I visited a brand that sells retrofit dashboard clocks and full-circle gauges online. They need a small stepper gauge motor with two concentric output shafts, one hand on each. Volume is 300,000 a year. It goes into a low-priced product, so cost matters a lot. Parcels get dropped, and a bent shaft or a loose hand comes back as a return.

**Fit**
- The motor is soldered to the back of a 1.6 mm board, with 0.8 to 1.0 mm holes for its terminals. The board layout is still open.
- The shafts pass through the board and a 3 mm dial in front of it. The hands have a 1.5 mm bore (inner) and a 4.1 mm tapered bore (outer), and each needs 2 mm of grip.
- Room is 66 x 38 mm in plan, 10 mm behind the board and 16 mm from the board's front to the glass. Mass is 20 g at most.

**Work**
- The hands are balanced, up to 10 g each and 100 mm overall. Both turn endlessly and independently at up to 600 deg/s. The customer's own sensors find zero.
- One full motor step must be one degree of hand.
- Running torque at 200 deg/s is 1.2 mNm inner and 1.0 outer. Holding torque under current is 4 and 3.5 mNm.
- A hand should return within 2 degrees from either side.
- Supply is 5 V, 0.25 W on average for the whole unit.
- Fitting and removing hands puts 150 N of push and 70 N of pull on the inner shaft, with the motor's back supported. Handling adds 12 N sideways at its tip.
- It works from -30 to 85 °C, in damp air.

The first samples should show the works open, for their engineers' bench. Motors for sale are closed.

We are a precision moulding and stamping shop. Our mouldings normally hold about 0.1 mm, and the final assembly line can place parts only from above.

## Design

**What the hands ask of the motors**

A two-pole rotor moves half a turn per full step, so one degree at the hand means 180:1. At 600 deg/s the rotor turns at 600/360 x 180 = 300 rev/s. The 4 mNm hold is only 0.022 mNm at the rotor.

A 10 g bar 100 mm long has an inertia of 0.01 x 0.1²/12 = 8.3e-6 kg m². Reaching 600 deg/s (10.5 rad/s) in one second takes 0.09 mNm. The hands are easy to turn; fitting them is the hard load.

**Two motors side by side**

Stacking the motors would shorten the case, but a second layer of 3.5 mm coils on a 9.0 mm body makes 12.5 mm, against 10 allowed. So they lie end to end in a case 59.5 mm long, with the rotors at its far ends, 47.4 mm apart.

Each motor has a flat three-pole stator of two 0.35 mm electrical-steel laminations, with a coil along each side. A 2.3 mm magnet turns in a 2.6 mm bore. That leaves 0.15 mm all round, so three pegs centre each stator. The three necks round the bore are 0.37 mm wide and saturate, which separates the poles.

Each coil has 1,330 turns and 265 ohms: 5/265 x 1,330 = 25 ampere-turns. The magnet is sintered NdFeB; a bonded one would give about half the torque by estimate.

**Where the output axis goes**

Two spur stages would need 13.4:1 each. With an 8-tooth pinion of module 0.25 that is a wheel of about 27 mm, so I use more stages.

The right train is 45/9 x 48/8 x 48/8. Stretched out, its centres reach 4.05 + 5.32 + 7.0 = 16.4 mm. An output in the middle of the case would be 23.7 mm from both rotors, too far for this train without idlers. At x = 9.6 only the left train needs them.

The left train is 45/9 x 48/12 x 39/13 x 48/16, with two equal idlers before the last wheel. Crossing the same 19.15 mm with one 3:1 pair needs a wheel of 28.7 mm pitch diameter. At that height the cover is only 27.6 mm wide inside.

**Keeping two shafts apart**

The inner shaft is hardened 420 stainless, 1.5 mm at the hand and 1.7 mm in its bearings. It runs in a socket of the base and in a 0.5 mm bridge of 301 spring steel, staked on three posts. The outer shaft is an acetal sleeve moulded in one with its wheel. It stands on the bridge, so its weight and thrust don't reach the inner shaft's wheel. It runs on the shaft on two lands. Above them the bore opens, so that a tight outer hand can't pinch the shaft.

**Backlash, heat and damp**

The last three left meshes pass all their play to the outer hand, so they must be tight yet not jam. From 20 to 85 °C, acetal at about 110 ppm/K outgrows the base at about 35 by 11 x 75e-6 x 65 = 0.054 mm at the sleeve wheel. With 20 degree flanks that takes 0.039 mm of backlash, more than the 0.0375 there. With 14.5 degree flanks it takes 0.028, so these meshes use 14.5. That leaves 0.0095, but two axes each 0.02 out of place can take 0.021, so the idlers' teeth need more thinning unless a full stack shows them free.

The second gears are PA6, which fills a 0.6 mm wheel but swells in damp. Their wheels get 0.066 mm of backlash, which is divided by 6 or 9 before it reaches a hand.

A phosphor-bronze leaf spring on the sleeve wheel, pressed by the cover, adds about 0.17 mNm of drag. This steadies the outer hand but doesn't remove backlash.

**Shapes that 300,000 a year can carry**

Moulds and progressive dies pay at this volume. The base and cover are PBT-GF30. Pegs, bosses and posts are part of the base, and the pegs that hold the cores and the bridge are staked, which saves screws. Every wheel parts at one of its faces, and each gate sits in a 0.2 mm well or where nothing touches its pip. Overlapping wheels stand at least 0.3 mm apart.

Bobbins are PPS-GF40, which melts at 280 °C and so stands soldering of the terminals. They are moulded round stamped DC01 cores. The bridge, cores, brass terminals and spring are stamped. The shaft is headed from wire, hardened and ground.

Gear pins are bought ISO 2338 dowels, 0.6 and 0.8 mm. Magnets, wire and four 1.6 x 7 cover screws are bought too.

**Board, hands and wiring**

There are no cables. Eight wire ends run under the bobbins' cheeks to eight terminals of 0.45 x 0.3 mm, which stand 0.5 mm out of the board. The host needs one H-bridge per coil. A moulded peg locates the unit, and a collar round the sleeve enters the board.

**Assembly from above**

1. Press the pins into the base, then lay the laminations, then stake the finished coils over them.
2. Drop in the rotors, the second gears, the first gears and the third gear.
3. Add the shaft with its wheel, then the bridge, and stake it with the shaft held upright.
4. Add the sleeve wheel, idlers and spring, then screw on the cover.

The cover's stops keep the rotors and most gears down with 0.25 mm of end play. Open samples lack those stops and the spring's load, so they must lie flat. Four screws give access, but a soldered unit is replaced whole.

**Check against the brief**

- Plan size: met, 59.5 x 34.2 mm closed.
- Depth behind the board: met, 9.0 mm.
- Height to the glass: met, the shaft ends 14.4 mm in front of the board.
- Hand grip: met. With the dial against the locating peg's tip, 2.4 mm of the outer seat stands clear below its rounded edge. The inner seat has 6.3 mm below its round tip. But acetal creeps, so the outer hand's interference must be worked out and its hold tested hot.
- Board holes: met, the terminals are 0.54 mm across corners.
- Mass: about 15 g closed, an estimate to be weighed.
- Endless, independent turning: met, there are no stops.
- One degree per step: met.
- Running torque: to be tested. I estimate 1.5 mNm inner and 1.2 outer at 200 deg/s. At 85 °C copper has 1.25 times the resistance and the magnet about 7% less flux, which leaves about 1.1 and 0.9: both miss, and need the thicker wire given under holding torque.
- Speed of 600 deg/s: to be tested, with a ramp. The outer shaft has only about 0.15 mNm left there by estimate, and less when hot.
- Holding torque: to be tested. I estimate 4.5 mNm inner with both coils on, but about 1.9 at the weakest microstep. So the host parks the hands on full steps, where both coils are on. At 85 °C the 4.5 falls to 4.5/1.25 x 0.93 = 3.3, a miss too. So the coils need thicker wire, 212 ohms for the same turns, and room for it. That brings it back to 4.2. The outer's hold is still to be calculated.
- Return within 2 degrees: inner met by estimate, 0.9 with all bearing play. Outer not yet shown, and it needs a correction by the host. Its teeth alone give 1.5, of which the idlers' three meshes give 0.125/6 rad = 1.2, and bearing play brings it to about 2.6. Approaching from one side avoids it, but either side is asked. So the host adds two full steps whenever the outer hand reverses. That leaves 2.6 - 2 = 0.6 with all the play, and overshoots by 2 - 1.5 = 0.5 with the teeth's alone. At -30 °C shrinkage adds about 0.5, and the errors of teeth and axes, with any more thinning of the idlers, have yet to be added up.
- Power: met by calculation, but only with a current limit in the host. Turning, four coils at 18.9 x 2/π mA take 0.24 W on average. At -30 °C copper has a fifth less resistance, and without a limit they would take 0.30 W. All four fully on take 0.38 W at 20 °C. So the host's bridges chop each coil's current to 18.9 mA at most, which in the lower resistance takes 0.24 x 0.8 = 0.19 W at -30 °C. Coils of 212 ohms need this limit at 20 °C too. They keep all four fully on only for short holds, then switch them off. Whether a parked hand stays put without current is to be tested.
- Push of 150 N: met by calculation. The shaft's foot puts 150/1.77 = 85 MPa on the supported base, and PBT-GF30 bears about 130 for a moment.
- Pull of 70 N: to be tested. The bridge sees about 550 MPa across its bearing hole (28.5 N x 7.05 mm over 8.8 x 0.5 mm), which spring-hard strip stands. The worst peg carries 28.5/0.79 = 36 MPa, but its staked head needs proof.
- Side load of 12 N: to be tested. The shaft holds, at 12 x 17.7/0.331 = 640 MPa. The plastic bridge posts rely on the cover's collar to share the load. Without it the bridge takes 12 x 23.4/3.55 = 79 N and the posts' feet 79/3 x 3.4/0.38 = 235 MPa, more than PBT-GF30 bears. So find the collar's share, and thicken the posts if it is too small.
- Temperature and damp: to be tested, after working out how far damp swells the PA6 wheels.
- Parcel drops: to be tested. A 10 g hand reaches 12 N at 122 g, so the packing's cushioning must be designed for it.
- Cost: not costed, which has to be done before tooling.

Two weak spots remain. The small bores must hold 0.005 mm and gear teeth 0.01, far finer than our usual 0.1, so they need ground core pins and close control. And the outer hand presses on the bridge, so I claim no more than 70 N for fitting it. The customer has yet to say if that seats it.

The drive program runs on the customer's board, so the motor's data sheet sets three rules for it: the parking on full steps, the two extra steps when the outer hand reverses, and the current limit with its short holds. I won't release the motor for sale until all three run on that board; the open samples needn't wait.

design.py (build123d, millimetres) builds the pieces and their assembly, and ends with product, the parts list, where each made piece names the folder of its shop programs. Its other words: bodies: what moves as one, the first standing still; joins: how the copies of a body hold; joints: a tree, each at 0 in the pose drawn; couples: gears, screws, belts and cables; cables: drawn only; order: each copy with the way it comes from, and how far; show: about six seconds of the product at work; bends: pressed aside as the other moves; part_of: the larger machine; yearly: how many are made in a year; spec: the ratings, loads, sizes and flows of such a product; drives: what moves each axis; tools: tool points with their payload. Part 1 of 2:

FILE: design.py
"""Dual-shaft gauge stepper motor, opened: two steppers, each geared 180:1 to one of two concentric shafts."""
from collections import namedtuple
from math import acos, atan2, cos, degrees, dist, pi, radians, sin, tan

from build123d import *


COVER_ON = False  # the motor stands open; in use it is closed: True screws on the cover, which keeps the gears down and loads the leaf spring

UP = (Align.CENTER, Align.CENTER, Align.MIN)
DOWN = (Align.CENTER, Align.CENTER, Align.MAX)
SIDES = (1, -1)
DRAFT = 0.6
# Precision mouldings: the small bores, formed by ground core pins, are held to 0.005 either way, teeth to 0.01,
# the places and diameters of seats, pegs, posts and sockets to 0.02, and the heights of gears, bosses, pegs, posts and stops to 0.04;
# the screwed case is flat within 0.05. Other moulded sizes are held to 0.1.
STAKE_PLAY, LOCATING_PLAY = 0.08, 0.04  # of a peg in its hole, which it fills when it is staked, and of a peg or post that places a bearing
PIN_PRESS, SEAT_RELIEF = 0.03, 0.02  # a pin crushes three flats in its seat, whose round stays clear, so that the boss doesn't split
GLUE_PLAY = 0.03  # of a magnet on its rotor
PIN_RUN, SHAFT_RUN, COLLAR_PLAY = 0.02, 0.02, 0.12  # play of a gear on its pin, which is made over size (m6), in the shaft's bearings, and round the sleeve in the cover
END_PLAY, WHEEL_GAP = 0.25, 0.3  # under the cover's stops, where four heights and the flatness take 0.21 at worst; and between wheels that overlap
LEAD_IN, FINE_LEAD_IN = 0.3, 0.1  # chamfer on a peg or at the mouth of a seat or bore, and where the wall is under 0.5
MARK_DEPTH, GATE_DEPTH = 0.08, 0.2  # ejector marks, and the wells that hide the gates' pips

# Case
CASE_LENGTH, CASE_R, MOTOR_X = 59.5, 15.0, 15.6
LEDGE_Z, LEDGE_W, DECK_Z = 1.0, 0.6, 1.5
POST_X, POST_Y, POST_D, POST_TOP = 15.7, 14.4, 3.1, 5.6
LOBE_R, LOBE_BLEND = 2.1, 1.5
POST_MOUTH_D, POST_MOUTH_DEPTH = 2.3, 0.5
POST_BORE_D = 1.25  # pilot for the cover's screws, which form their own thread; a wider bore leaves a wall that won't fill
POSTS = [(i * POST_X, j * POST_Y) for i in SIDES for j in SIDES]
RIB_W, SPINE_X, SPINE_TOP, SPINE_L, DIAMOND_Y = 1.0, 0.9, 2.3, 28.1, 11.9
LOW_RIB_TOP, END_RIB_Y, END_RIB_W, CROSS_RIB_X = 1.85, 5.15, 0.9, 19.0
LONG_RIB_Y, LONG_RIB_W = 12.2, 0.5
POCKET_Z, POCKET_PLAY, POCKET_END, POCKET_CHAMFER = 0.9, 0.3, 4.15, 0.8  # pockets under the coils
TERMINAL_HOLE_D, PEG_PAD_D = 1.0, 3.0
EJECTOR_MARKS = [(27.7, 0, 1.5), (26.5, 7.6, 1.5), (22.4, 11.7, 1.2), (21.4, 3.1, 1.4), (18.4, 13.2, 1.2), (12.8, 13.5, 1.2), (4.75, 10.4, 2.0)]
EDGE_MARK_X, EDGE_MARK_Y, EDGE_MARK_D = (-8.8, -0.9, 2.8), 13.4, 1.4

# Stator: x runs from the middle of a motor toward its rotor. Corners are (x, y, radius).
STATOR_Z, LAMINATION_T, LAMINATIONS = 2.0, 0.35, 2  # a stack of two, with necks and ties no narrower than a die cuts them
ROTOR_U, STATOR_BORE_D = 8.1, 2.6
PEG_U, COIL_Y, PEG_SINK, PEG_CUP_D = 7.6, 9.0, 0.05, 1.2
PEG_D, PEG_CUP_DEPTH, COUNTERSINK_D = 1.2, 0.3, 2.0  # each peg is moulded 0.4 proud; the staking punch cups it and flares it into the core's countersink
NECK_PAD_U, NECK_PAD = 10.05, (1.2, 3.0)  # carries the stator's outer neck
STATOR_HALF = [(9.77, 0.43, 0.41), (10.3, 0.43, 0.2), (10.55, 1.2, 0.6), (10.55, 7.6, 3.0), (8.4, 11.0, 0.3), (5.15, 11.0, 0.2),
               (5.15, 6.35, 0.3), (3.83, 3.2, 0.3), (-1.8, 3.2, 0.5), (-5.15, 6.5, 0.3), (-5.15, 11.0, 0.2), (-8.4, 11.0, 0.3), (-9.5, 9.6, 0.3)]
STATOR_WINDOW = [(7.72, 1.31, 0.4), (7.72, 4.4, 3.0), (5.62, 6.45, 0.25), (4.05, 2.75, 0.9), (4.95, 1.8, 0.9), (6.1, 2.0, 1.0)]
STATOR_HOLES = [(ROTOR_U, STATOR_BORE_D), (0.8, 3.3), (-6.0, 3.6)]  # the last two clear the gears' bosses
NOTCH_PEG_D, WINDOW_PEG_D, WINDOW_PEG_Y, LOCATOR_GAP, LOCATOR_TIP = 0.8, 1.0, 2.15, 0.03, 0.2  # three pegs centre each stator; their pointed tips stand above it
LOCATORS = [(STATOR_HALF[0][0] + LOCATOR_GAP + NOTCH_PEG_D / 2, 0, NOTCH_PEG_D),
            *[(STATOR_WINDOW[0][0] - LOCATOR_GAP - WINDOW_PEG_D / 2, j * WINDOW_PEG_Y, WINDOW_PEG_D) for j in SIDES]]

# Coil: its origin is in the middle of the core, and +y points to the terminals
CORE_T, CORE_HALF_L, CORE_IN, CORE_OUT, CORE_CHAMFER = 0.7, 9.5, -2.1, 2.0, (1.1, 1.4)
CORE_WAIST = 2.0  # 1.4 mm2, against 0.8 in the necks and the tie that it must saturate
WINDING_L, WINDING_END, WINDING_BELLY, WINDING_RIDGES, RIDGE_DEPTH = 6.0, (4.1, 2.8), (4.8, 3.5), 20, 0.04
BELLY_FULLNESS, WINDING_ROUNDING = 2.5, 0.45  # the belly's exponent, and the corner radius over the height
TUBE_WALL = 0.8  # round the core's waist
TUBE = (CORE_WAIST + 2 * TUBE_WALL, CORE_T + 2 * TUBE_WALL)
CHEEK_W, CHEEK_H, CHEEK_IN, CHEEK_OUT, CHEEK_R = 2.0, 3.4, -2.4, 2.8, 0.15
CHEEK_SLOT, CHEEK_SLOT_Z, CHEEK_SLOT_DEPTH = (1.2, 0.5), 1.05, 0.3
STUD_Z, STUD_D, STUD_HEAD_D, STUD_HEAD_H = 1.05, 0.95, 1.45, 0.45
TERMINAL_T, TERMINAL_W, TERMINAL_PIN_W = 0.3, 1.8, 0.45  # the pin suits a board hole of 0.8 to 1.0
TERMINAL_SHOULDER, TERMINAL_NECK, TERMINAL_TIP, TERMINAL_FOOT = 3.15, 4.25, 8.05, -1.85
TERMINAL_TAIL = -2.8  # the wire is wrapped and soldered here
LEAD_D, LEAD_GAP = 0.06, 0.2  # a wire end, and its distance under the cheek

STATOR_TOP = STATOR_Z + LAMINATIONS * LAMINATION_T
COIL_Z = STATOR_TOP + CORE_T / 2
CORE_TOP = STATOR_TOP + CORE_T
COUNTERSINK_Z = CORE_TOP - (COUNTERSINK_D - PEG_D) / 2
CHEEK_X = (WINDING_L + CHEEK_W) / 2
TERMINAL_Y = CHEEK_OUT + TERMINAL_T / 2
PEGS = [(i * MOTOR_X + k * PEG_U, j * COIL_Y) for i in SIDES for j in SIDES for k in SIDES]
TERMINALS_AT = [(i * MOTOR_X + k * CHEEK_X, j * (COIL_Y + TERMINAL_Y)) for i in SIDES for j in SIDES for k in SIDES]
MOTORS = [Location((MOTOR_X, 0, 0)), Location((-MOTOR_X, 0, 0), 180)]
COILS = [Location((i * MOTOR_X, j * COIL_Y, COIL_Z), 0 if j > 0 else 180) for i in SIDES for j in SIDES]

# Teeth. Right train: 45/9 x 48/8 x 48/8 = 180. Left train: 45/9 x 48/12 x 39/13 x 48/16 = 180.
# Shift, addendum and thinning are in modules; a mesh's backlash is the thinning of both its rims.
Teeth = namedtuple("Teeth", "module count shift addendum thinning angle", defaults=(0, 20))
TOOTH_DEPTH, ROOT_ROUND = 2.5, 0.25  # in modules
# The fast stages, whose play hardly reaches the pointers, have thick pinions, long teeth, and ample backlash for heat and damp.
ROTOR_PINION, FIRST_WHEEL = Teeth(0.15, 9, 0.55, 0.9), Teeth(0.15, 45, -0.55, 1.2, 0.25)
RIGHT_FIRST_PINION, LEFT_FIRST_PINION = Teeth(0.19, 8, 0.7, 0.8), Teeth(0.19, 12, 0.7, 0.8)
SECOND_WHEEL = Teeth(0.19, 48, -0.7, 1.25, 0.35)
RIGHT_SECOND_PINION, SHAFT_WHEEL = Teeth(0.25, 8, 0.7, 0.8), Teeth(0.25, 48, -0.7, 1.25, 0.15)
LEFT_SECOND_PINION, THIRD_WHEEL = Teeth(0.25, 13, 0.2, 1.0), Teeth(0.25, 39, 0, 1.0, 0.18)
# The last three meshes pass all their play to the outer pointer. Their 14.5 degree flanks and the idlers' thinner teeth leave the wheels room to grow at 105 C.
THIRD_PINION, IDLER, SLEEVE_WHEEL = (Teeth(0.25, count, shift, 1.0, thinning, 14.5) for count, shift, thinning in ((16, 0.25, 0.05), (40, 0.15, 0.1), (48, -0.15, 0.05)))

# Heights of the gears above the table. Stator and bridge stand 0.2 off what turns past them, against 0.12 from three heights at worst.
SECOND_Z, SECOND_STEP, RIGHT_SECOND_TOP, LEFT_SECOND_TOP = 2.9, 3.5, 4.85, 5.0
MIDDLE_Z = SECOND_STEP + WHEEL_GAP  # underside of the first, third and shaft wheels
FIRST_Z, FIRST_TOP, ROTOR_TOP = 2.4, 4.6, 4.75
THIRD_STEP, IDLER_Z, UPPER_Z, UPPER_TOP = 4.7, 4.95, 5.6, 6.4
SHAFT_HUB_Z, SHAFT_WHEEL_TOP, SHAFT_HUB_TOP = 2.9, 4.6, 4.7
BRIDGE_Z, BRIDGE_T = 4.9, 0.5
BRIDGE_TOP = BRIDGE_Z + BRIDGE_T

# Gate and ejector marks on the gears: diameter, distance from the axis, count
FIRST_MARKS, SECOND_MARKS, THIRD_MARKS, IDLER_MARKS, SLEEVE_MARKS = (0.6, 1.65, 1), (0.6, 2.5, 2), (0.6, 2.7, 1), (0.9, 2.6, 2), (1.3, 4.0, 2)
GATE_WELL = (1.0, 1.95, 1)  # the same for a gate on a hidden face
FIRST_HUB_D, IDLER_HUB_D, SHAFT_HUB_D, THRUST_D, SLEEVE_HUB_D = 1.1, 3.6, 3.4, 4.0, 5.6

# Rotor: pinion and hub are one moulding with a blind bore for its pin; the magnet is glued on the hub, against the pinion
MAGNET_D, MAGNET_Z, MAGNET_H = 2.3, 1.75, 1.2
MAGNET_BORE_D, MAGNET_FLAT = 1.5, 0.68
ROTOR_PIN_Z, ROTOR_BORE_TOP = 0.5, 3.7
HUB_RELIEF = 0.03  # the magnet hems the hub in, so damp and heat swell it inward: its bore is that much wider than the pinion's
ROTOR_NOSE_D, ROTOR_NOSE_TOP = 0.6, 5.1

# Gear pins: ISO 2338 m6 stainless dowels, pressed either way up to the floors of their seats
Pin = namedtuple("Pin", "d length")
FIRST_PIN, SECOND_PIN, LONG_PIN = Pin(0.6, 5), Pin(0.8, 5), Pin(0.8, 6)
ROTOR_PIN = Pin(0.6, 3)
PIN_CHAMFER = 0.1  # in diameters

# Outputs. The shaft runs in the base's socket and in the bridge; the sleeve stands on the bridge and runs on the shaft, on two lands.
OUTPUT_X = 9.6
SHAFT_D, SHAFT_Z, SHAFT_TOP, SHAFT_TIP_R = 1.5, 0.8, 25.0, 0.6  # seat for a 1.5 mm pointer hub
JOURNAL_D, JOURNAL_TOP, JOURNAL_CONE = 1.7, 6.9, 0.4  # the shaft's thicker foot
KNURL_D, KNURL_Z, KNURL_TOP, SHAFT_CHAMFER, SOCKET_D, SOCKET_TOP = 1.8, 3.05, 4.55, 0.1, 3.3, 2.4
SLEEVE_TOP_D, SLEEVE_TOP, SLEEVE_EDGE, SLEEVE_DRAFT = 4.1, 18.1, 0.3, 0.55  # taper seat for the outer pointer's hub
SLEEVE_STEPS, SLEEVE_STEP = (12.8, 14.3), 0.04
SLEEVE_FOOT_D, SLEEVE_FOOT_TOP = 5.0, 6.75  # centres the spring, and meets the cover's collar when the pointer is pulled off
LOWER_LAND_TOP, UPPER_LAND_Z, UPPER_LAND_TOP = 7.4, 12.3, 13.8  # above them the bore opens, so that the pointer's hub can't pinch the shaft
BRIDGE_PEGS, PEG_HEAD_D, PEG_HEAD_H, PEG_HEAD_CUP = [(2.55, 0), (14.45, 5.5), (14.45, -5.5)], 1.3, 0.4, (0.6, 0.15)
BRIDGE_POST_D, BRIDGE_PEG_D, BRIDGE_HOLE_D = 1.5, 1.0, JOURNAL_D + SHAFT_RUN
BRIDGE_HALF = [(-9.0, 0, 1.05), (-2.1, 4.7, 2.0), (6.25, 6.95, 1.0), (5.0, 0, 2.0)]  # about the output axis

# Leaf spring
SPRING_T, SPRING_OUTER_R, SPRING_INNER_R, SPRING_ANGLE = 0.08, 3.25, 2.55, 41
SPRING_ARM, SPRING_WINDOW_ARM = [(5.4, 0.9, 0.5), (2.6, 2.15, 1.0)], [(3.9, 0.65, 0.2), (2.45, 1.2, 0.3)]
SPRING_FLAT_X, SPRING_RISE, SPRING_BEND_R = 2.1, 15, 0.5  # each arm rises from the flat middle at this angle
DIMPLE_X, DIMPLE_D, DIMPLE_H = 4.7, 0.45, 0.2
SPRING_SQUEEZE = 0.35  # by the closed cover: 0.24 N and 0.17 mN m of drag on the outer shaft; the arms have as far again to go

# Cover, with its heights above the table when it is closed
COVER_TOP, CEILING_Z, COVER_WALL, COVER_LOBE_R, COVER_PLAY, COVER_EDGE = 8.8, 7.7, 1.15, 2.7, 0.12, 0.3
COVER_SLOPE_TOP = 1.9  # up to here the wall slopes in from its lip, as a lead-in
RELIEF_WALL, RELIEF_Y, RELIEF_W, RELIEF_TOP = 0.8, 10.5, 4.5, 4.0  # the wall is relieved at the iron's four outer corners, and clears them by 0.37
COLLAR_D, COLLAR_TOP, SKIRT_D = 7.0, 10.5, 5.8  # the collar backs the sleeve under a side load, and its skirt stops the sleeve's foot
LOCATING_PEG, LOCATING_PEG_D, LOCATING_PEG_TOP = (0, -12.6), 2.6, 12.4
PAD_X, PAD_D, PAD_H = 18.5, 6.0, 0.2  # the terminals stand 0.5 out of a 1.6 mm board that lies on the pads
PANEL_X, PANEL_Y, PANEL, PANEL_DEPTH = 5.6, 12.9, (9.8, 5.0), 0.2
SEAM_AT, SEAM_ANGLE, SEAM_L, LONG_SEAM_Y, LONG_SEAM_L, SEAM_W, SEAM_DEPTH = (13.0, 11.7), 30, 6.6, -8.0, 21.0, 0.4, 0.1
SCREW_RING_D, PEG_WELL_D = 4.4, 1.3
STOP_D, STOP_PLAY, SPRING_TRACK_W, TERMINAL_FUNNEL = 2.4, 0.3, 1.2, 0.5
SCREW_D, SCREW_L, SCREW_HEAD = 1.6, 7, (3.0, 1.33)  # pan-head screws for plastics
SCREW_HOLE_D, SCREW_WELL_D, SCREW_SEAT_Z = 1.8, 3.3, 7.45  # the hole is ISO 273 medium


def polar(centre, length, angle):
    return (centre[0] + length * cos(radians(angle)), centre[1] + length * sin(radians(angle)))


def bearing(a, b):
    return degrees(atan2(b[1] - a[1], b[0] - a[0]))


def centres(a, b):
    """The centre distance at which two toothed rims mesh with just the backlash of their thinning."""
    angle, count = radians(a.angle), a.count + b.count
    involute, working = tan(angle) - angle + 2 * (a.shift + b.shift) * tan(angle) / count, angle
    for _ in range(6):
        working -= (tan(working) - working - involute) / tan(working) ** 2
    return a.module * count / 2 * cos(angle) / cos(working)


def between(a, to_a, b, to_b):
    """The point at those distances from a and b, on the left of the way from a to b."""
    span = dist(a, b)
    return polar(a, to_a, bearing(a, b) + degrees(acos((to_a**2 + span**2 - to_b**2) / (2 * to_a * span))))


# Axes of the gears, from the centre distances
LEFT_SECOND_X, IDLER_BEARING = -16.1, 21.5
OUTPUT_AT = (OUTPUT_X, 0)
RIGHT_ROTOR_AT, LEFT_ROTOR_AT = (MOTOR_X + ROTOR_U, 0), (-MOTOR_X - ROTOR_U, 0)
RIGHT_SECOND_AT = polar(OUTPUT_AT, centres(RIGHT_SECOND_PINION, SHAFT_WHEEL), 0)
LEFT_SECOND_AT = (LEFT_SECOND_X, 0)
RIGHT_FIRST_AT = between(RIGHT_ROTOR_AT, centres(ROTOR_PINION, FIRST_WHEEL), RIGHT_SECOND_AT, centres(RIGHT_FIRST_PINION, SECOND_WHEEL))
LEFT_FIRST_AT = between(LEFT_ROTOR_AT, centres(ROTOR_PINION, FIRST_WHEEL), LEFT_SECOND_AT, centres(LEFT_FIRST_PINION, SECOND_WHEEL))
THIRD_AT = polar(LEFT_SECOND_AT, centres(LEFT_SECOND_PINION, THIRD_WHEEL), 0)
REAR_IDLER_AT = polar(THIRD_AT, centres(THIRD_PINION, IDLER), IDLER_BEARING)
FRONT_IDLER_AT = between(OUTPUT_AT, centres(IDLER, SLEEVE_WHEEL), REAR_IDLER_AT, centres(IDLER, IDLER))

# Each gear's pin: its axis, its size, the height of its tip, and the diameter and height of the boss that the gear stands on
Arbor = namedtuple("Arbor", "at pin tip boss_d boss_top")
ARBORS = [Arbor(RIGHT_FIRST_AT, FIRST_PIN, 5.9, 2.0, FIRST_Z), Arbor(LEFT_FIRST_AT, FIRST_PIN, 5.9, 2.0, FIRST_Z),
          Arbor(RIGHT_SECOND_AT, SECOND_PIN, 5.9, 2.5, SECOND_Z), Arbor(LEFT_SECOND_AT, SECOND_PIN, 6.1, 2.5, SECOND_Z),
          Arbor(THIRD_AT, LONG_PIN, 7.2, 2.5, MIDDLE_Z), Arbor(REAR_IDLER_AT, LONG_PIN, 7.4, 2.5, IDLER_Z), Arbor(FRONT_IDLER_AT, LONG_PIN, 7.4, 2.5, IDLER_Z)]
ROTORS_AT = [RIGHT_ROTOR_AT, LEFT_ROTOR_AT]


def mirrored(half):
    """A whole outline from its corners on the +y side."""
    return half + [(x, -y, r) for x, y, r in reversed(half) if y]


def lozenge(radius, arm):
    """Corners of a circle drawn out into two blunt arms, each through these corners from its tip inward."""
    x, y, _ = arm[-1]
    touch = atan2(y, x) + acos(radius / dist((0, 0), (x, y)))
    return mirrored([*arm, (0, radius / sin(touch), radius), *[(-x, y, r) for x, y, r in reversed(arm)]])


STATOR_OUTLINE = mirrored(STATOR_HALF)
STATOR_WINDOWS = [[(x, j * y, r) for x, y, r in STATOR_WINDOW] for j in SIDES]
BRIDGE_OUTLINE = mirrored(BRIDGE_HALF)
BRIDGE_HOLES = [(x - OUTPUT_X, y) for x, y in BRIDGE_PEGS]
SPRING_OUTLINE, SPRING_WINDOW = lozenge(SPRING_OUTER_R, SPRING_ARM), lozenge(SPRING_INNER_R, SPRING_WINDOW_ARM)
TERMINAL_OUTLINE = mirrored([(TERMINAL_TIP, TERMINAL_PIN_W / 2, 0.15), (TERMINAL_NECK, TERMINAL_PIN_W / 2, 0.3), (TERMINAL_SHOULDER, TERMINAL_W / 2, 0.3),
                             (TERMINAL_FOOT, TERMINAL_W / 2, 0.4), (TERMINAL_FOOT, TERMINAL_PIN_W / 2, 0.15), (TERMINAL_TAIL, TERMINAL_PIN_W / 2, 0.15)])
SHOULDER_X = CHEEK_X + CHEEK_W / 2
CORE_END = [(SHOULDER_X, -CORE_WAIST / 2, 0), (SHOULDER_X, CORE_IN, 0.35), (CORE_HALF_L, CORE_IN, 0.35), (CORE_HALF_L, CORE_OUT - CORE_CHAMFER[1], 0.35),
            (CORE_HALF_L - CORE_CHAMFER[0], CORE_OUT, 0.35), (SHOULDER_X, CORE_OUT, 0.35), (SHOULDER_X, CORE_WAIST / 2, 0)]
CORE_OUTLINE = CORE_END + [(-x, y, r) for x, y, r in reversed(CORE_END)]
DIMPLE_REACH = (DIMPLE_X - SPRING_FLAT_X) / cos(radians(SPRING_RISE))  # along its arm
DIMPLE_TOP = UPPER_TOP + DIMPLE_REACH * sin(radians(SPRING_RISE)) + (SPRING_T + DIMPLE_H) * cos(radians(SPRING_RISE))


def rounded_outline(corners):
    """A face through corners (x, y, radius)."""
    points, bends = [Vector(x, y) for x, y, _ in corners], []
    for k, (at, (_, _, radius)) in enumerate(zip(points, corners)):
        back, on = (points[k - 1] - at).normalized(), (points[(k + 1) % len(points)] - at).normalized()
        half = radians(back.get_angle(on)) / 2
        reach = radius / tan(half)
        bends.append((at + back * reach, at + (back + on).normalized() * (radius / sin(half) - radius), at + on * reach))
    with BuildSketch() as sketch:
        with BuildLine():
            for before, bend, (_, _, radius) in zip(bends[-1:] + bends, bends, corners):
                Line(before[-1], bend[0])
                if radius:
                    ThreePointArc(*bend)
        make_face()
    return Sketch([f if f.normal_at().Z > 0 else -f for f in sketch.faces()])


def toothed(teeth, z=0):
    """An involute outline at height z, with one tooth on +x."""
    m, count, shift, addendum, thinning, pressure_angle = teeth
    angle, step, origin = radians(pressure_angle), 360 / count, (0, 0)
    pitch_r = m * count / 2
    base_r, tip_r = pitch_r * cos(angle), pitch_r + m * (shift + addendum)
    root_r = tip_r - m * TOOTH_DEPTH
    at_base = (pi / 2 + 2 * shift * tan(angle) - thinning) / count + tan(angle) - angle
    foot_r = root_r + m * ROOT_ROUND
    first, last = (tan(acos(base_r / r)) for r in (max(base_r, foot_r), tip_r))
    rolls = [first + (last - first) * f for f in (0, 0.4, 0.62, 0.82, 1)]
    flank = [(base_r * (1 + t * t) ** 0.5, degrees(at_base - t + atan2(t, 1))) for t in rolls]
    with BuildLine() as tooth:
        for side in SIDES:
            points = [polar(origin, r, side * a) for r, a in flank]
            for arc in (points[:3], points[2:]):
                ThreePointArc(*arc)
            if foot_r < base_r:
                Line(polar(origin, foot_r, side * flank[0][1]), points[0])
        Line(*[polar(origin, tip_r, side * flank[-1][1]) for side in SIDES])
        ThreePointArc(polar(origin, foot_r, flank[0][1]), polar(origin, root_r, step / 2), polar(origin, foot_r, step - flank[0][1]))
    face = Face(Wire([edge.rotate(Axis.Z, k * step) for k in range(count) for edge in tooth.edges()]))
    return Pos(0, 0, z) * (face if face.normal_at().Z > 0 else -face)


def marks(sizes, z):
    """The round gate or ejector marks on a gear's face."""
    d, radius, count = sizes
    with BuildSketch(Plane.XY.offset(z)) as sketch:
        with PolarLocations(radius, count):
            Circle(d / 2)
    return sketch.sketch


def case_outline(inset=0, z=0):
    """The case in plan without its lobes: round ends, cut flat at the tips."""
    with BuildSketch(Plane.XY.offset(z)) as sketch:
        SlotCenterToCenter(2 * MOTOR_X, 2 * (CASE_R - inset))
        Rectangle(CASE_LENGTH - 2 * inset, 2 * CASE_R, mode=Mode.INTERSECT)
    return sketch.sketch


def lobed_outline(lobe_r, inset=0, z=0):
    """The case in plan with a blended lobe round each post."""
    with BuildSketch(Plane.XY.offset(z)) as sketch:
        add(case_outline(inset))
        with Locations(*POSTS):
            Circle(lobe_r - inset)
        roots = [v for v in sketch.vertices() if abs(v.Y) < CASE_R + 0.01 and min(dist((v.X, v.Y), p) for p in POSTS) < lobe_r + 0.01]
        fillet(roots, LOBE_BLEND + inset)
    return sketch.sketch


def lean(height, angle=DRAFT):
    return height * tan(radians(angle))


def seat(d, depth, mouth=LEAD_IN):
    """A bore that runs down from z = 0, with a lead-in at its mouth."""
    with BuildPart() as room:
        Cylinder(d / 2, depth, align=DOWN)
        Cone(d / 2, d / 2 + mouth, mouth, align=DOWN)
    return room.part


def bore(d, height, mouth=LEAD_IN):
    """The same, running up from z = 0."""
    return seat(d, height, mouth).rotate(Axis.X, 180)


def lead_in(pin):
    """The thin pins carry slender hubs, which have room for a fine lead-in only."""
    return FINE_LEAD_IN if pin.d < LONG_PIN.d else LEAD_IN


def pin_seat(pin, depth):
    """A seat that runs down from z = 0, and grips its pin between three flats."""
    flats_r = (pin.d - PIN_PRESS) / 2
    with BuildPart() as room:
        with BuildSketch():
            Circle((pin.d + SEAT_RELIEF) / 2)
            RegularPolygon(flats_r, 3, major_radius=False, mode=Mode.INTERSECT)
        extrude(amount=-depth)
        Cone(flats_r - FINE_LEAD_IN, flats_r + lead_in(pin), lead_in(pin) + FINE_LEAD_IN, align=DOWN)
    return room.part


def sleeve_r(z):
    """The sleeve's radius just above that height."""
    return SLEEVE_TOP_D / 2 + lean(SLEEVE_TOP - z, SLEEVE_DRAFT) + SLEEVE_STEP * sum(step > z for step in SLEEVE_STEPS)


def pointed_peg(d, height, tip):
    """A peg that stands on z = 0, with a lead-in of that length."""
    with BuildPart() as peg:
        Cylinder(d / 2, height, align=UP)
        chamfer(peg.edges().group_by(Axis.Z)[-1], tip)
    return peg.part


def as_moulded(peg, d, tip=LEAD_IN):
    """The straight, pointed peg that has the volume of a staked one."""
    chamfered_off = pi * tip**2 * (d / 2 - tip / 3)
    return pointed_peg(d, (peg.volume + chamfered_off) / (pi * d**2 / 4), tip)


def core_peg(staked):
    shank, flare = COUNTERSINK_Z - STATOR_Z, CORE_TOP - PEG_SINK - COUNTERSINK_Z
    with BuildPart() as peg:
        Cylinder(PEG_D / 2, shank, align=UP)
        with Locations((0, 0, shank)):
            Cone(PEG_D / 2, PEG_D / 2 + flare, flare, align=UP)
        with Locations((0, 0, shank + flare)):
            Cone(PEG_CUP_D / 4, PEG_CUP_D / 2, PEG_CUP_DEPTH, align=DOWN, mode=Mode.SUBTRACT)
    return peg.part if staked else as_moulded(peg.part, PEG_D - STAKE_PLAY)


def bridge_peg(staked):
    with BuildPart() as peg:
        Cylinder(BRIDGE_PEG_D / 2, BRIDGE_T, align=UP)
        with Locations((0, 0, BRIDGE_T)):
            Cylinder(PEG_HEAD_D / 2, PEG_HEAD_H, align=UP)
        chamfer(peg.edges().group_by(Axis.Z)[-1], FINE_LEAD_IN)
        cup_d, cup_depth = PEG_HEAD_CUP
        with Locations((0, 0, BRIDGE_T + PEG_HEAD_H)):
            Cone(cup_d / 2 - cup_depth, cup_d / 2, cup_depth, align=DOWN, mode=Mode.SUBTRACT)
    return peg.part if staked else as_moulded(peg.part, BRIDGE_PEG_D - LOCATING_PLAY)


def terminal_stud(staked):
    dome_r = ((STUD_HEAD_D / 2) ** 2 + STUD_HEAD_H**2) / (2 * STUD_HEAD_H)
    with BuildPart() as peg:
        Cylinder(STUD_D / 2, TERMINAL_T, align=UP)
        with Locations((0, 0, TERMINAL_T)):
            Sphere(dome_r, arc_size1=degrees(acos(STUD_HEAD_D / 2 / dome_r)), align=UP)
    return peg.part if staked else as_moulded(peg.part, STUD_D - STAKE_PLAY, LOCATOR_TIP)


def make_base(staked=True):
    """The pegs are moulded straight, and staked over the cores and the bridge."""
    pocket_w = CHEEK_W + 2 * POCKET_PLAY
    with BuildSketch() as pocket_end:
        Rectangle(pocket_w, POCKET_END + 2 * POCKET_PLAY)
        chamfer(pocket_end.vertices(), POCKET_CHAMFER)
    with BuildPart() as part:
        extrude(lobed_outline(LOBE_R), LEDGE_Z)
        extrude(case_outline(LEDGE_W), DECK_Z)
        # Ejector marks
        with BuildSketch(Plane.XY.offset(DECK_Z)):
            for x, y, d in EJECTOR_MARKS:
                with Locations(*{(i * x, j * y) for i in SIDES for j in SIDES}):
                    Circle(d / 2)
            with Locations(*[(x, j * EDGE_MARK_Y) for x in EDGE_MARK_X for j in SIDES]):
                Circle(EDGE_MARK_D / 2)
        extrude(amount=-MARK_DEPTH, mode=Mode.SUBTRACT)
        # Low ribs along the sides and at the ends
        with BuildSketch(Plane.XY.offset(LEDGE_Z)):
            with GridLocations(0, 2 * LONG_RIB_Y, 1, 2):
                Rectangle(2 * (MOTOR_X - CHEEK_X), LONG_RIB_W)
            with GridLocations(CASE_LENGTH / 2 + CROSS_RIB_X, 2 * END_RIB_Y, 2, 2):
                Rectangle(CASE_LENGTH / 2 - CROSS_RIB_X, END_RIB_W)
            add(case_outline(LEDGE_W), mode=Mode.INTERSECT)
        extrude(amount=LOW_RIB_TOP - LEDGE_Z)
        # Ribs and pads that carry the stators
        with BuildSketch(Plane.XY.offset(LEDGE_Z)):
            Rectangle(2 * CROSS_RIB_X, RIB_W)
            with GridLocations(2 * CROSS_RIB_X, 0, 2, 1):
                Rectangle(END_RIB_W, 2 * END_RIB_Y + END_RIB_W)
            for start in [(SPINE_X, j * DIAMOND_Y) for j in SIDES]:
                for end in (THIRD_AT, OUTPUT_AT):
                    with Locations(Location(start, bearing(start, end))):
                        Rectangle(dist(start, end), RIB_W, align=(Align.MIN, Align.CENTER))
            with Locations(*PEGS, RIGHT_FIRST_AT, LEFT_FIRST_AT):
                Circle(PEG_PAD_D / 2)
            with GridLocations(2 * (MOTOR_X + NECK_PAD_U), 0, 2, 1):
                Rectangle(*NECK_PAD)
        extrude(amount=STATOR_Z - LEDGE_Z)
        # The spine, and the rib that crosses it between the stators
        with BuildSketch(Plane.XY.offset(LEDGE_Z)):
            with Locations((SPINE_X, LEDGE_W - CASE_R)):
                Rectangle(RIB_W, SPINE_L, align=(Align.CENTER, Align.MIN))
            Rectangle(2 * (MOTOR_X - CORE_HALF_L - POCKET_PLAY), RIB_W)
        extrude(amount=SPINE_TOP - LEDGE_Z)
        # Pockets for the coils, with a hole for each terminal's tail
        with BuildSketch(Plane.XY.offset(POCKET_Z)):
            with Locations(*[Location((c.position.X, c.position.Y), c.orientation.Z) for c in COILS]):
                Rectangle(2 * CHEEK_X + pocket_w, 2 * (POCKET_PLAY - CHEEK_IN) - POCKET_PLAY)
                with Locations(*[(i * CHEEK_X, POCKET_END / 2 - POCKET_PLAY) for i in SIDES]):
                    add(pocket_end.sketch)
        extrude(amount=STATOR_Z, mode=Mode.SUBTRACT)
        with Locations(*TERMINALS_AT):
            Cylinder(TERMINAL_HOLE_D / 2, DECK_Z, align=UP, mode=Mode.SUBTRACT)
        # Hollow posts for the cover and its screws
        with Locations(*[(x, y, POST_TOP) for x, y in POSTS]):
            Cone(POST_D / 2 + lean(POST_TOP - LEDGE_Z), POST_D / 2, POST_TOP - LEDGE_Z, align=DOWN)
        chamfer(part.edges().group_by(Axis.Z)[-1], FINE_LEAD_IN)
        with Locations(*POSTS):
            Cone(POST_BORE_D / 2, POST_BORE_D / 2 + lean(POST_TOP), POST_TOP, align=UP, mode=Mode.SUBTRACT)
        with Locations(*[(x, y, POST_TOP) for x, y in POSTS]):
            Cylinder(POST_MOUTH_D / 2, POST_MOUTH_DEPTH, align=DOWN, mode=Mode.SUBTRACT)
        with Locations(*[(x, y, POST_TOP - POST_MOUTH_DEPTH) for x, y in POSTS]):
            Cone(POST_BORE_D / 2, POST_MOUTH_D / 2, POST_MOUTH_DEPTH, align=DOWN, mode=Mode.SUBTRACT)
        # Pegs that clamp the cores onto the stators, and small ones that centre each stator on its rotor
        with Locations(*[(x, y, STATOR_Z) for x, y in PEGS]):
            add(core_peg(staked))
        for u, v, d in LOCATORS:
            with Locations(*[(i * (MOTOR_X + u), v, LEDGE_Z) for i in SIDES]):
                add(pointed_peg(d, STATOR_TOP + LOCATOR_TIP - LEDGE_Z, LOCATOR_TIP))
        # Posts for the bridge, with staked heads
        with Locations(*[(x, y, BRIDGE_Z) for x, y in BRIDGE_PEGS]):
            Cone(BRIDGE_POST_D / 2 + lean(BRIDGE_Z - LEDGE_Z), BRIDGE_POST_D / 2, BRIDGE_Z - LEDGE_Z, align=DOWN)
            add(bridge_peg(staked))
        # Bosses and seats for the pins, and the shaft's socket
        for arbor in ARBORS:
            height, depth = arbor.boss_top - LEDGE_Z, arbor.pin.length - (arbor.tip - arbor.boss_top)
            with Locations((*arbor.at, LEDGE_Z)):
                Cone(arbor.boss_d / 2 + lean(height), arbor.boss_d / 2, height, align=UP)
            with Locations((*arbor.at, arbor.boss_top)):
                add(pin_seat(arbor.pin, depth), mode=Mode.SUBTRACT)
        with Locations(*[(x, y, DECK_Z) for x, y in ROTORS_AT]):
            add(pin_seat(ROTOR_PIN, DECK_Z - ROTOR_PIN_Z), mode=Mode.SUBTRACT)
        with Locations((*OUTPUT_AT, SOCKET_TOP)):
            Cylinder(SOCKET_D / 2, SOCKET_TOP - LEDGE_Z, align=DOWN)
            add(seat(JOURNAL_D + SHAFT_RUN, SOCKET_TOP - SHAFT_Z), mode=Mode.SUBTRACT)
    return part.part


def make_stator_lamination():
    with BuildPart() as part:
        extrude(rounded_outline(STATOR_OUTLINE), LAMINATION_T)
        for window in STATOR_WINDOWS:
            extrude(rounded_outline(window), LAMINATION_T, mode=Mode.SUBTRACT)
        for u, d in STATOR_HOLES:
            with Locations((u, 0)):
                Hole(d / 2)
        with GridLocations(2 * PEG_U, 2 * COIL_Y, 2, 2):
            Hole(PEG_D / 2)
    return part.part


def make_core():
    with BuildPart() as part:
        extrude(rounded_outline(CORE_OUTLINE), CORE_T / 2, both=True)
        with Locations(*[(i * PEG_U, 0, CORE_T / 2) for i in SIDES]):
            CounterSinkHole(PEG_D / 2, COUNTERSINK_D / 2, counter_sink_angle=90)
    return part.part


def make_bobbin(staked=True):
    """Moulded over the core's waist. Its four studs are moulded straight, and staked over the terminals."""
    with BuildPart() as part:
        with Locations(*[(i * CHEEK_X, (CHEEK_IN + CHEEK_OUT) / 2) for i in SIDES]):
            Box(CHEEK_W, CHEEK_OUT - CHEEK_IN, CHEEK_H)
        fillet(part.edges().filter_by(Axis.Y), CHEEK_R)
        with BuildSketch(Plane.YZ):
            RectangleRounded(*TUBE, TUBE_WALL)
        extrude(amount=WINDING_L / 2, both=True)
        Box(2 * SHOULDER_X, CORE_WAIST, CORE_T, mode=Mode.SUBTRACT)
        # A groove and two slots in the inner end of each cheek
        with BuildSketch(Plane.XZ.offset(-CHEEK_IN)):
            with GridLocations(2 * CHEEK_X, 2 * CHEEK_SLOT_Z, 2, 2):
                Rectangle(*CHEEK_SLOT)
            Rectangle(2 * SHOULDER_X, CORE_T)
        extrude(amount=-CHEEK_SLOT_DEPTH, mode=Mode.SUBTRACT)
        with Locations(Plane.ZX.offset(CHEEK_OUT)):
            with GridLocations(2 * STUD_Z, 2 * CHEEK_X, 2, 2):
                add(terminal_stud(staked))
    return part.part


def make_winding():
    """The envelope of the turns, ridged as the outer layer lies"""
    with BuildPart() as part:
        for k in range(2 * WINDING_RIDGES + 1):
            along = k / WINDING_RIDGES - 1
            w, h = (belly + (end - belly) * abs(along) ** BELLY_FULLNESS - 2 * RIDGE_DEPTH * (1 - k % 2) for end, belly in zip(WINDING_END, WINDING_BELLY))
            with BuildSketch(Plane.YZ.offset(along * WINDING_L / 2)):
                RectangleRounded(w, h, WINDING_ROUNDING * h)
        loft(ruled=True)
        with BuildSketch(Plane.YZ):
            RectangleRounded(*TUBE, TUBE_WALL)
        extrude(amount=WINDING_L, both=True, mode=Mode.SUBTRACT)
    return part.part


def make_terminal():
    with BuildPart() as part:
        extrude(rounded_outline(TERMINAL_OUTLINE), TERMINAL_T)
        with GridLocations(2 * STUD_Z, 0, 2, 1):
            Hole(STUD_D / 2)
    return part.part


def rotor_hub(play=0):
    """The magnet's bore with its driving flat, less that play."""
    with BuildSketch() as sketch:
        Circle((MAGNET_BORE_D - play) / 2)
        with Locations((MAGNET_FLAT - play / 2, 0)):
            Rectangle(MAGNET_BORE_D, MAGNET_BORE_D, align=(Align.MIN, Align.CENTER), mode=Mode.SUBTRACT)
    return sketch.sketch


def make_magnet():
    """A sintered ring, magnetised across its diameter; the flat in its bore drives the rotor"""
    with BuildPart() as part:
        Cylinder(MAGNET_D / 2, MAGNET_H, align=UP)
        extrude(rotor_hub(), MAGNET_H, mode=Mode.SUBTRACT)
        with Locations((0, 0, MAGNET_H)):
            Cone(MAGNET_FLAT - FINE_LEAD_IN, MAGNET_BORE_D / 2 + FINE_LEAD_IN, LEAD_IN, align=DOWN, mode=Mode.SUBTRACT)
    return part.part


def make_rotor():
    """Its origin is level with the underside of the magnet, which centres itself in the stator and so keeps the rotor down."""
    foot, bore_d = DECK_Z - MAGNET_Z, ROTOR_PIN.d + PIN_RUN
    with BuildPart() as part:
        extrude(Pos(0, 0, foot) * rotor_hub(GLUE_PLAY), MAGNET_H - foot)
        extrude(toothed(ROTOR_PINION, MAGNET_H), ROTOR_TOP - MAGNET_Z - MAGNET_H)
        with Locations((0, 0, ROTOR_TOP - MAGNET_Z)):
            add(pointed_peg(ROTOR_NOSE_D, ROTOR_NOSE_TOP - ROTOR_TOP, FINE_LEAD_IN))
        # The bore: relieved through the hub, then a short cone into the pinion's close land
        with Locations((0, 0, foot)):
            add(bore(bore_d + HUB_RELIEF, MAGNET_H - FINE_LEAD_IN / 2 - foot, lead_in(ROTOR_PIN)), mode=Mode.SUBTRACT)
            Cylinder(bore_d / 2, ROTOR_BORE_TOP - DECK_Z, align=UP, mode=Mode.SUBTRACT)
        with Locations((0, 0, MAGNET_H)):
            Cone((bore_d + HUB_RELIEF) / 2, bore_d / 2, FINE_LEAD_IN, mode=Mode.SUBTRACT)
    return part.part


def first_gear(pinion):
    """A wheel over its pinion, on a slender hub that reaches down past the second wheel's teeth; the gate is on top."""
    step, top = MIDDLE_Z - FIRST_Z, FIRST_TOP - FIRST_Z
    with BuildPart() as part:
        Cylinder(FIRST_HUB_D / 2, step, align=UP)
        extrude(toothed(pinion, SECOND_Z - FIRST_Z), MIDDLE_Z - SECOND_Z)
        extrude(toothed(FIRST_WHEEL, step), top - step)
        extrude(marks(FIRST_MARKS, top), -GATE_DEPTH, mode=Mode.SUBTRACT)
        add(bore(FIRST_PIN.d + PIN_RUN, top, lead_in(FIRST_PIN)), mode=Mode.SUBTRACT)
    return part.part


def compound_gear(wheel, pinion, heights, pin, mark_sizes):
    """A wheel under its pinion; the ejector marks are on the wheel's upper face, and the gate below."""
    foot, step, top = heights
    with BuildPart() as part:
        extrude(toothed(wheel), step - foot)
        extrude(toothed(pinion, step - foot), top - step)
        extrude(marks(mark_sizes, step - foot), -MARK_DEPTH, mode=Mode.SUBTRACT)
        extrude(marks(GATE_WELL, 0), GATE_DEPTH, mode=Mode.SUBTRACT)
        add(bore(pin.d + PIN_RUN, top - foot), mode=Mode.SUBTRACT)
    return part.part


def make_right_first_gear():
    return first_gear(RIGHT_FIRST_PINION)


def make_left_first_gear():
    return first_gear(LEFT_FIRST_PINION)


def make_right_second_gear():
    return compound_gear(SECOND_WHEEL, RIGHT_SECOND_PINION, (SECOND_Z, SECOND_STEP, RIGHT_SECOND_TOP), SECOND_PIN, SECOND_MARKS)


def make_left_second_gear():
    return compound_gear(SECOND_WHEEL, LEFT_SECOND_PINION, (SECOND_Z, SECOND_STEP, LEFT_SECOND_TOP), SECOND_PIN, SECOND_MARKS)


def make_third_gear():
    return compound_gear(THIRD_WHEEL, THIRD_PINION, (MIDDLE_Z, THIRD_STEP, UPPER_TOP), LONG_PIN, THIRD_MARKS)


def make_idler():
    with BuildPart() as part:
        Cylinder(IDLER_HUB_D / 2, UPPER_Z - IDLER_Z, align=UP)
        extrude(toothed(IDLER, UPPER_Z - IDLER_Z), UPPER_TOP - UPPER_Z)
        extrude(marks(IDLER_MARKS, UPPER_TOP - IDLER_Z), -GATE_DEPTH, mode=Mode.SUBTRACT)
        add(bore(LONG_PIN.d + PIN_RUN, UPPER_TOP - IDLER_Z), mode=Mode.SUBTRACT)
    return part.part


def make_inner_shaft():
    with BuildPart() as part:
        Cylinder(SHAFT_D / 2, SHAFT_TOP - SHAFT_Z, align=UP)
        fillet(part.edges().sort_by(Axis.Z)[-1], SHAFT_TIP_R)
        # The journal, and the cross-knurled band that the wheel is moulded on
        Cylinder(JOURNAL_D / 2, JOURNAL_TOP - SHAFT_Z, align=UP)
        chamfer(part.edges().sort_by(Axis.Z)[0], SHAFT_CHAMFER)
        with Locations((0, 0, JOURNAL_TOP - SHAFT_Z)):
            Cone(JOURNAL_D / 2, SHAFT_D / 2, JOURNAL_CONE, align=UP)
        with Locations((0, 0, KNURL_Z - SHAFT_Z)):
            Cylinder(KNURL_D / 2, KNURL_TOP - KNURL_Z, align=UP)
    return part.part


def make_shaft_wheel():
    with BuildPart() as part:
        Cylinder(SHAFT_HUB_D / 2, MIDDLE_Z - SHAFT_HUB_Z, align=UP)
        with Locations((0, 0, MIDDLE_Z - SHAFT_HUB_Z)):
            Cylinder(THRUST_D / 2, SHAFT_HUB_TOP - MIDDLE_Z, align=UP)
        extrude(toothed(SHAFT_WHEEL, MIDDLE_Z - SHAFT_HUB_Z), SHAFT_WHEEL_TOP - MIDDLE_Z)
        with Locations((0, 0, SHAFT_Z - SHAFT_HUB_Z)):
            add(make_inner_shaft(), mode=Mode.SUBTRACT)
    return part.part


def make_bridge():
    """The middle hole is the shaft's upper bearing, reamed and greased"""
    with BuildPart() as part:
        extrude(rounded_outline(BRIDGE_OUTLINE), BRIDGE_T)
        with Locations(*BRIDGE_HOLES):
            Hole(BRIDGE_PEG_D / 2)
        Hole(BRIDGE_HOLE_D / 2)
    return part.part


def make_sleeve_wheel():
    """Its origin is on the thrust face that stands on the bridge."""
    face, lower_r, upper_r = UPPER_TOP - BRIDGE_TOP, (JOURNAL_D + SHAFT_RUN) / 2, (SHAFT_D + SHAFT_RUN) / 2
    heights = (SLEEVE_FOOT_TOP, *SLEEVE_STEPS, SLEEVE_TOP)
    with BuildPart() as part:
        Cylinder(SLEEVE_HUB_D / 2, face, align=UP)
        extrude(marks(GATE_WELL, 0), GATE_DEPTH, mode=Mode.SUBTRACT)
        extrude(toothed(SLEEVE_WHEEL, face), UPPER_Z - UPPER_TOP)
        extrude(marks(SLEEVE_MARKS, face), -GATE_DEPTH, mode=Mode.SUBTRACT)
        with Locations((0, 0, face)):
            Cylinder(SLEEVE_FOOT_D / 2, SLEEVE_FOOT_TOP - UPPER_TOP, align=UP)
        for low, high in zip(heights, heights[1:]):
            with Locations((0, 0, low - BRIDGE_TOP)):
                Cone(sleeve_r(low), sleeve_r(low) - lean(high - low, SLEEVE_DRAFT), high - low, align=UP)
        fillet(part.edges().sort_by(Axis.Z)[-1], SLEEVE_EDGE)
        # The bore: lower land, relief, upper land, and the opening under the pointer's seat
        add(bore(2 * lower_r, LOWER_LAND_TOP - BRIDGE_TOP), mode=Mode.SUBTRACT)
        with Locations((0, 0, LOWER_LAND_TOP - BRIDGE_TOP)):
            Cone(lower_r, upper_r, UPPER_LAND_Z - LOWER_LAND_TOP, align=UP, mode=Mode.SUBTRACT)
        Cylinder(upper_r, UPPER_LAND_TOP - BRIDGE_TOP, align=UP, mode=Mode.SUBTRACT)
        with Locations((0, 0, UPPER_LAND_TOP - BRIDGE_TOP)):
            Cone(upper_r, upper_r + lean(SLEEVE_TOP - UPPER_LAND_TOP), SLEEVE_TOP - UPPER_LAND_TOP, align=UP, mode=Mode.SUBTRACT)
    return part.part


def spring_strip():
    """The formed strip that the leaf spring is cut from: a flat middle, and two rising arms with a dimple each."""
    roots, reach = [(-SPRING_FLAT_X, 0), (SPRING_FLAT_X, 0)], SPRING_ARM[0][0]
    with BuildPart() as part:
        with BuildSketch(Plane.XZ):
            with BuildLine():
                underside = FilletPolyline(polar(roots[0], reach, 180 - SPRING_RISE), *roots, polar(roots[1], reach, SPRING_RISE), radius=SPRING_BEND_R + SPRING_T)
                offset(underside, SPRING_T, side=Side.LEFT)
            make_face()
        extrude(amount=reach, both=True)
        x, z = polar(roots[1], DIMPLE_REACH, SPRING_RISE)
        for i in SIDES:
            with Locations(Location((i * x, 0, z), (0, -i * SPRING_RISE, 0))):
                with Locations((0, 0, SPRING_T)):
                    Cone(DIMPLE_D / 2 + DIMPLE_H, DIMPLE_D / 2, DIMPLE_H, align=UP)
                slim = SPRING_T * tan(pi / 8)
                Cone(DIMPLE_D / 2 + DIMPLE_H - slim, DIMPLE_D / 2 - slim, DIMPLE_H, align=UP, mode=Mode.SUBTRACT)
    return part.part


def make_leaf_spring():
    """Drawn free: its flat middle lies on the sleeve wheel, and the closed cover presses its two dimples down."""
    with BuildPart() as part:
        add(spring_strip())
        extrude(rounded_outline(SPRING_OUTLINE), SPRING_OUTER_R, both=True, mode=Mode.INTERSECT)
        extrude(rounded_outline(SPRING_WINDOW), SPRING_OUTER_R, both=True, mode=Mode.SUBTRACT)
    return part.part


def gear_pin(pin):
    with BuildPart() as part:
        Cylinder(pin.d / 2, pin.length, align=UP)
        chamfer(part.edges().filter_by(GeomType.CIRCLE), PIN_CHAMFER * pin.d)
    return part.part


def make_first_pin():
    return gear_pin(FIRST_PIN)


def make_second_pin():
    return gear_pin(SECOND_PIN)


def make_long_pin():
    return gear_pin(LONG_PIN)


def make_rotor_pin():
    return gear_pin(ROTOR_PIN)


def make_screw():
    with BuildPart() as part:
        Cylinder(SCREW_D / 2, SCREW_L, align=DOWN)
        Cylinder(SCREW_HEAD[0] / 2, SCREW_HEAD[1], align=UP)
        fillet(part.edges().sort_by(Axis.Z)[-1], SCREW_HEAD[1] / 2)
    return part.part


def cover_room(wall, top):
    """The inside of the cover, from its rim up to that height above the table."""
    lip = LEDGE_W - COVER_PLAY
    levels = [(lip - lean(DECK_Z + COVER_PLAY - LEDGE_Z), LEDGE_Z), (lip, DECK_Z + COVER_PLAY), (wall, COVER_SLOPE_TOP), (wall + lean(top - COVER_SLOPE_TOP), top)]
    return loft([case_outline(inset, z - LEDGE_Z) for inset, z in levels], ruled=True, mode=Mode.PRIVATE)

def make_cover():
    """Its rim, at z = 0, stands on the base's ledge, and its sockets are screwed down on the four posts, which centre its collar"""
    top, ceiling, lip = COVER_TOP - LEDGE_Z, CEILING_Z - LEDGE_Z, DECK_Z + COVER_PLAY - LEDGE_Z
    socket_r, socket_depth, slope = (POST_D + LOCATING_PLAY) / 2, POST_TOP - LEDGE_Z, COVER_SLOPE_TOP - LEDGE_Z
    skirt_z, skirt_r = SLEEVE_FOOT_TOP + END_PLAY, sleeve_r(SLEEVE_FOOT_TOP) + COLLAR_PLAY / 2
    gear_tops = (FIRST_TOP, FIRST_TOP, None, LEFT_SECOND_TOP, UPPER_TOP, UPPER_TOP, UPPER_TOP)
    stops = [(a.at, a.pin.d, a.tip, z) for a, z in zip(ARBORS, gear_tops) if z] + [(at, ROTOR_NOSE_D, ROTOR_NOSE_TOP, ROTOR_TOP) for at in ROTORS_AT]
    with BuildPart() as reliefs:
        with GridLocations(0, 2 * RELIEF_Y, 1, 2):
            Box(CASE_LENGTH, RELIEF_W, RELIEF_TOP, align=UP)
        add(cover_room(RELIEF_WALL, RELIEF_TOP), mode=Mode.INTERSECT)
    with BuildPart() as part:
        loft([lobed_outline(COVER_LOBE_R), lobed_outline(COVER_LOBE_R, lean(top), top)], ruled=True)
        chamfer(part.edges().group_by(Axis.Z)[-1], COVER_EDGE)
        add(cover_room(COVER_WALL, CEILING_Z), mode=Mode.SUBTRACT)
        add(reliefs.part, mode=Mode.SUBTRACT)
        # Notches over the ends of the base's ribs
        with BuildSketch():
            with Locations((SPINE_X, 0)):
                Rectangle(RIB_W + COVER_EDGE, 2 * CASE_R)
            with GridLocations(0, 2 * END_RIB_Y, 1, 2):
                Rectangle(CASE_LENGTH, END_RIB_W + COVER_EDGE)
            add(case_outline(LEDGE_W - COVER_PLAY), mode=Mode.INTERSECT)
        extrude(amount=SPINE_TOP + COVER_PLAY - LEDGE_Z, mode=Mode.SUBTRACT)
        # Sockets for the posts, and the screw holes above them
        with Locations(*[(x, y, lip) for x, y in POSTS]):
            Cone(COVER_LOBE_R - COVER_EDGE / 2, COVER_LOBE_R - COVER_EDGE / 2 + lean(ceiling - lip), ceiling - lip, align=UP)
        with Locations(*POSTS):
            Cone(socket_r + lean(socket_depth), socket_r, socket_depth, align=UP, mode=Mode.SUBTRACT)
            Cone(socket_r + lean(socket_depth) + LEAD_IN, socket_r, slope, align=UP, mode=Mode.SUBTRACT)
        with Locations(*[(x, y, top) for x, y in POSTS]):
            Cylinder(SCREW_RING_D / 2, PAD_H, align=UP)
        with Locations(*[(x, y, top + PAD_H) for x, y in POSTS]):
            CounterBoreHole(SCREW_HOLE_D / 2, SCREW_WELL_D / 2, COVER_TOP + PAD_H - SCREW_SEAT_Z)
        # Seams, pads, panels and the peg that locates the motor on its board
        with BuildSketch(Plane.XY.offset(top)):
            with Locations(*[Location((i * SEAM_AT[0], SEAM_AT[1]), i * SEAM_ANGLE) for i in SIDES]):
                Rectangle(SEAM_W, SEAM_L)
            with Locations((0, LONG_SEAM_Y)):
                Rectangle(LONG_SEAM_L, SEAM_W)
        extrude(amount=-SEAM_DEPTH, mode=Mode.SUBTRACT)
        with Locations((0, 0, top)):
            with GridLocations(2 * PAD_X, 0, 2, 1):
                Cylinder(PAD_D / 2, PAD_H, align=UP)
            with Locations(*[(i * PANEL_X, PANEL_Y) for i in SIDES]):
                Box(*PANEL, PANEL_DEPTH, align=DOWN, mode=Mode.SUBTRACT)
            with Locations(LOCATING_PEG):
                Cone(LOCATING_PEG_D / 2, LOCATING_PEG_D / 2 - COVER_EDGE / 2, LOCATING_PEG_TOP - COVER_TOP, align=UP)
            with Locations(OUTPUT_AT):
                Cylinder(COLLAR_D / 2, COLLAR_TOP - COVER_TOP, align=UP)
        with Locations((*LOCATING_PEG, LOCATING_PEG_TOP - LEDGE_Z)):
            Cylinder(PEG_WELL_D / 2, GATE_DEPTH, align=DOWN, mode=Mode.SUBTRACT)
        # The collar's skirt, and its bore, which follows the sleeve's taper
        with Locations((*OUTPUT_AT, skirt_z - LEDGE_Z)):
            Cylinder(SKIRT_D / 2, CEILING_Z - skirt_z, align=UP)
            Cone(skirt_r, skirt_r - lean(COLLAR_TOP - skirt_z, SLEEVE_DRAFT), COLLAR_TOP - skirt_z, align=UP, mode=Mode.SUBTRACT)
        # Funnels for the terminals
        with Locations(*[(x, y, ceiling) for x, y in TERMINALS_AT]):
            add(bore(TERMINAL_HOLE_D, top - ceiling, TERMINAL_FUNNEL), mode=Mode.SUBTRACT)
        # The track for the leaf spring
        with BuildSketch(Plane.XY.offset(ceiling)):
            with Locations(OUTPUT_AT):
                Circle(DIMPLE_X + SPRING_TRACK_W / 2)
                Circle(DIMPLE_X - SPRING_TRACK_W / 2, mode=Mode.SUBTRACT)
        extrude(amount=DIMPLE_TOP - SPRING_SQUEEZE - CEILING_Z)
        # Stops that keep rotors and gears down, clear of their noses and pins; the shaft wheel keeps the right second gear down
        for at, d, tip, gear_top in stops:
            height = CEILING_Z - gear_top - END_PLAY
            with Locations((*at, ceiling)):
                Cone(STOP_D / 2, STOP_D / 2 + lean(height), height, align=DOWN)
            with Locations((*at, ceiling - height)):
                add(bore(d + STOP_PLAY, tip + STOP_PLAY - gear_top, FINE_LEAD_IN), mode=Mode.SUBTRACT)
    return part.part


def meshed(at, teeth, other_at, other_teeth, other_turn, near):
    """The turn nearest to `near` at which a gear's teeth lie in the gaps of the other's."""
    line, step = bearing(other_at, at), 360 / teeth.count
    turn = line + 180 + step / 2 + (line - other_turn) * other_teeth.count / teeth.count
    return turn + step * round((near - turn) / step)


# How far each gear is turned, from the outputs back to the rotors
SHAFT_TURN, SLEEVE_TURN = 0, -2
RIGHT_SECOND_TURN = meshed(RIGHT_SECOND_AT, RIGHT_SECOND_PINION, OUTPUT_AT, SHAFT_WHEEL, SHAFT_TURN, 20)
RIGHT_FIRST_TURN = meshed(RIGHT_FIRST_AT, RIGHT_FIRST_PINION, RIGHT_SECOND_AT, SECOND_WHEEL, RIGHT_SECOND_TURN, -40)
RIGHT_ROTOR_TURN = meshed(RIGHT_ROTOR_AT, ROTOR_PINION, RIGHT_FIRST_AT, FIRST_WHEEL, RIGHT_FIRST_TURN, 0)
FRONT_IDLER_TURN = meshed(FRONT_IDLER_AT, IDLER, OUTPUT_AT, SLEEVE_WHEEL, SLEEVE_TURN, 94)
REAR_IDLER_TURN = meshed(REAR_IDLER_AT, IDLER, FRONT_IDLER_AT, IDLER, FRONT_IDLER_TURN, 45)
THIRD_TURN = meshed(THIRD_AT, THIRD_PINION, REAR_IDLER_AT, IDLER, REAR_IDLER_TURN, 219)
LEFT_SECOND_TURN = meshed(LEFT_SECOND_AT, LEFT_SECOND_PINION, THIRD_AT, THIRD_WHEEL, THIRD_TURN, 90)
LEFT_FIRST_TURN = meshed(LEFT_FIRST_AT, LEFT_FIRST_PINION, LEFT_SECOND_AT, SECOND_WHEEL, LEFT_SECOND_TURN, 196)
LEFT_ROTOR_TURN = meshed(LEFT_ROTOR_AT, ROTOR_PINION, LEFT_FIRST_AT, FIRST_WHEEL, LEFT_FIRST_TURN, 0)
COVER_PLACES = [Location((0, 0, LEDGE_Z))] if COVER_ON else []
SCREW_PLACES = [Location((x, y, SCREW_SEAT_Z)) for x, y in POSTS] if COVER_ON else []
ROTORS = [Location((*RIGHT_ROTOR_AT, MAGNET_Z), RIGHT_ROTOR_TURN), Location((*LEFT_ROTOR_AT, MAGNET_Z), LEFT_ROTOR_TURN)]


def pin_places(pin):
    return [Location((*a.at, a.tip - pin.length)) for a in ARBORS if a.pin == pin]
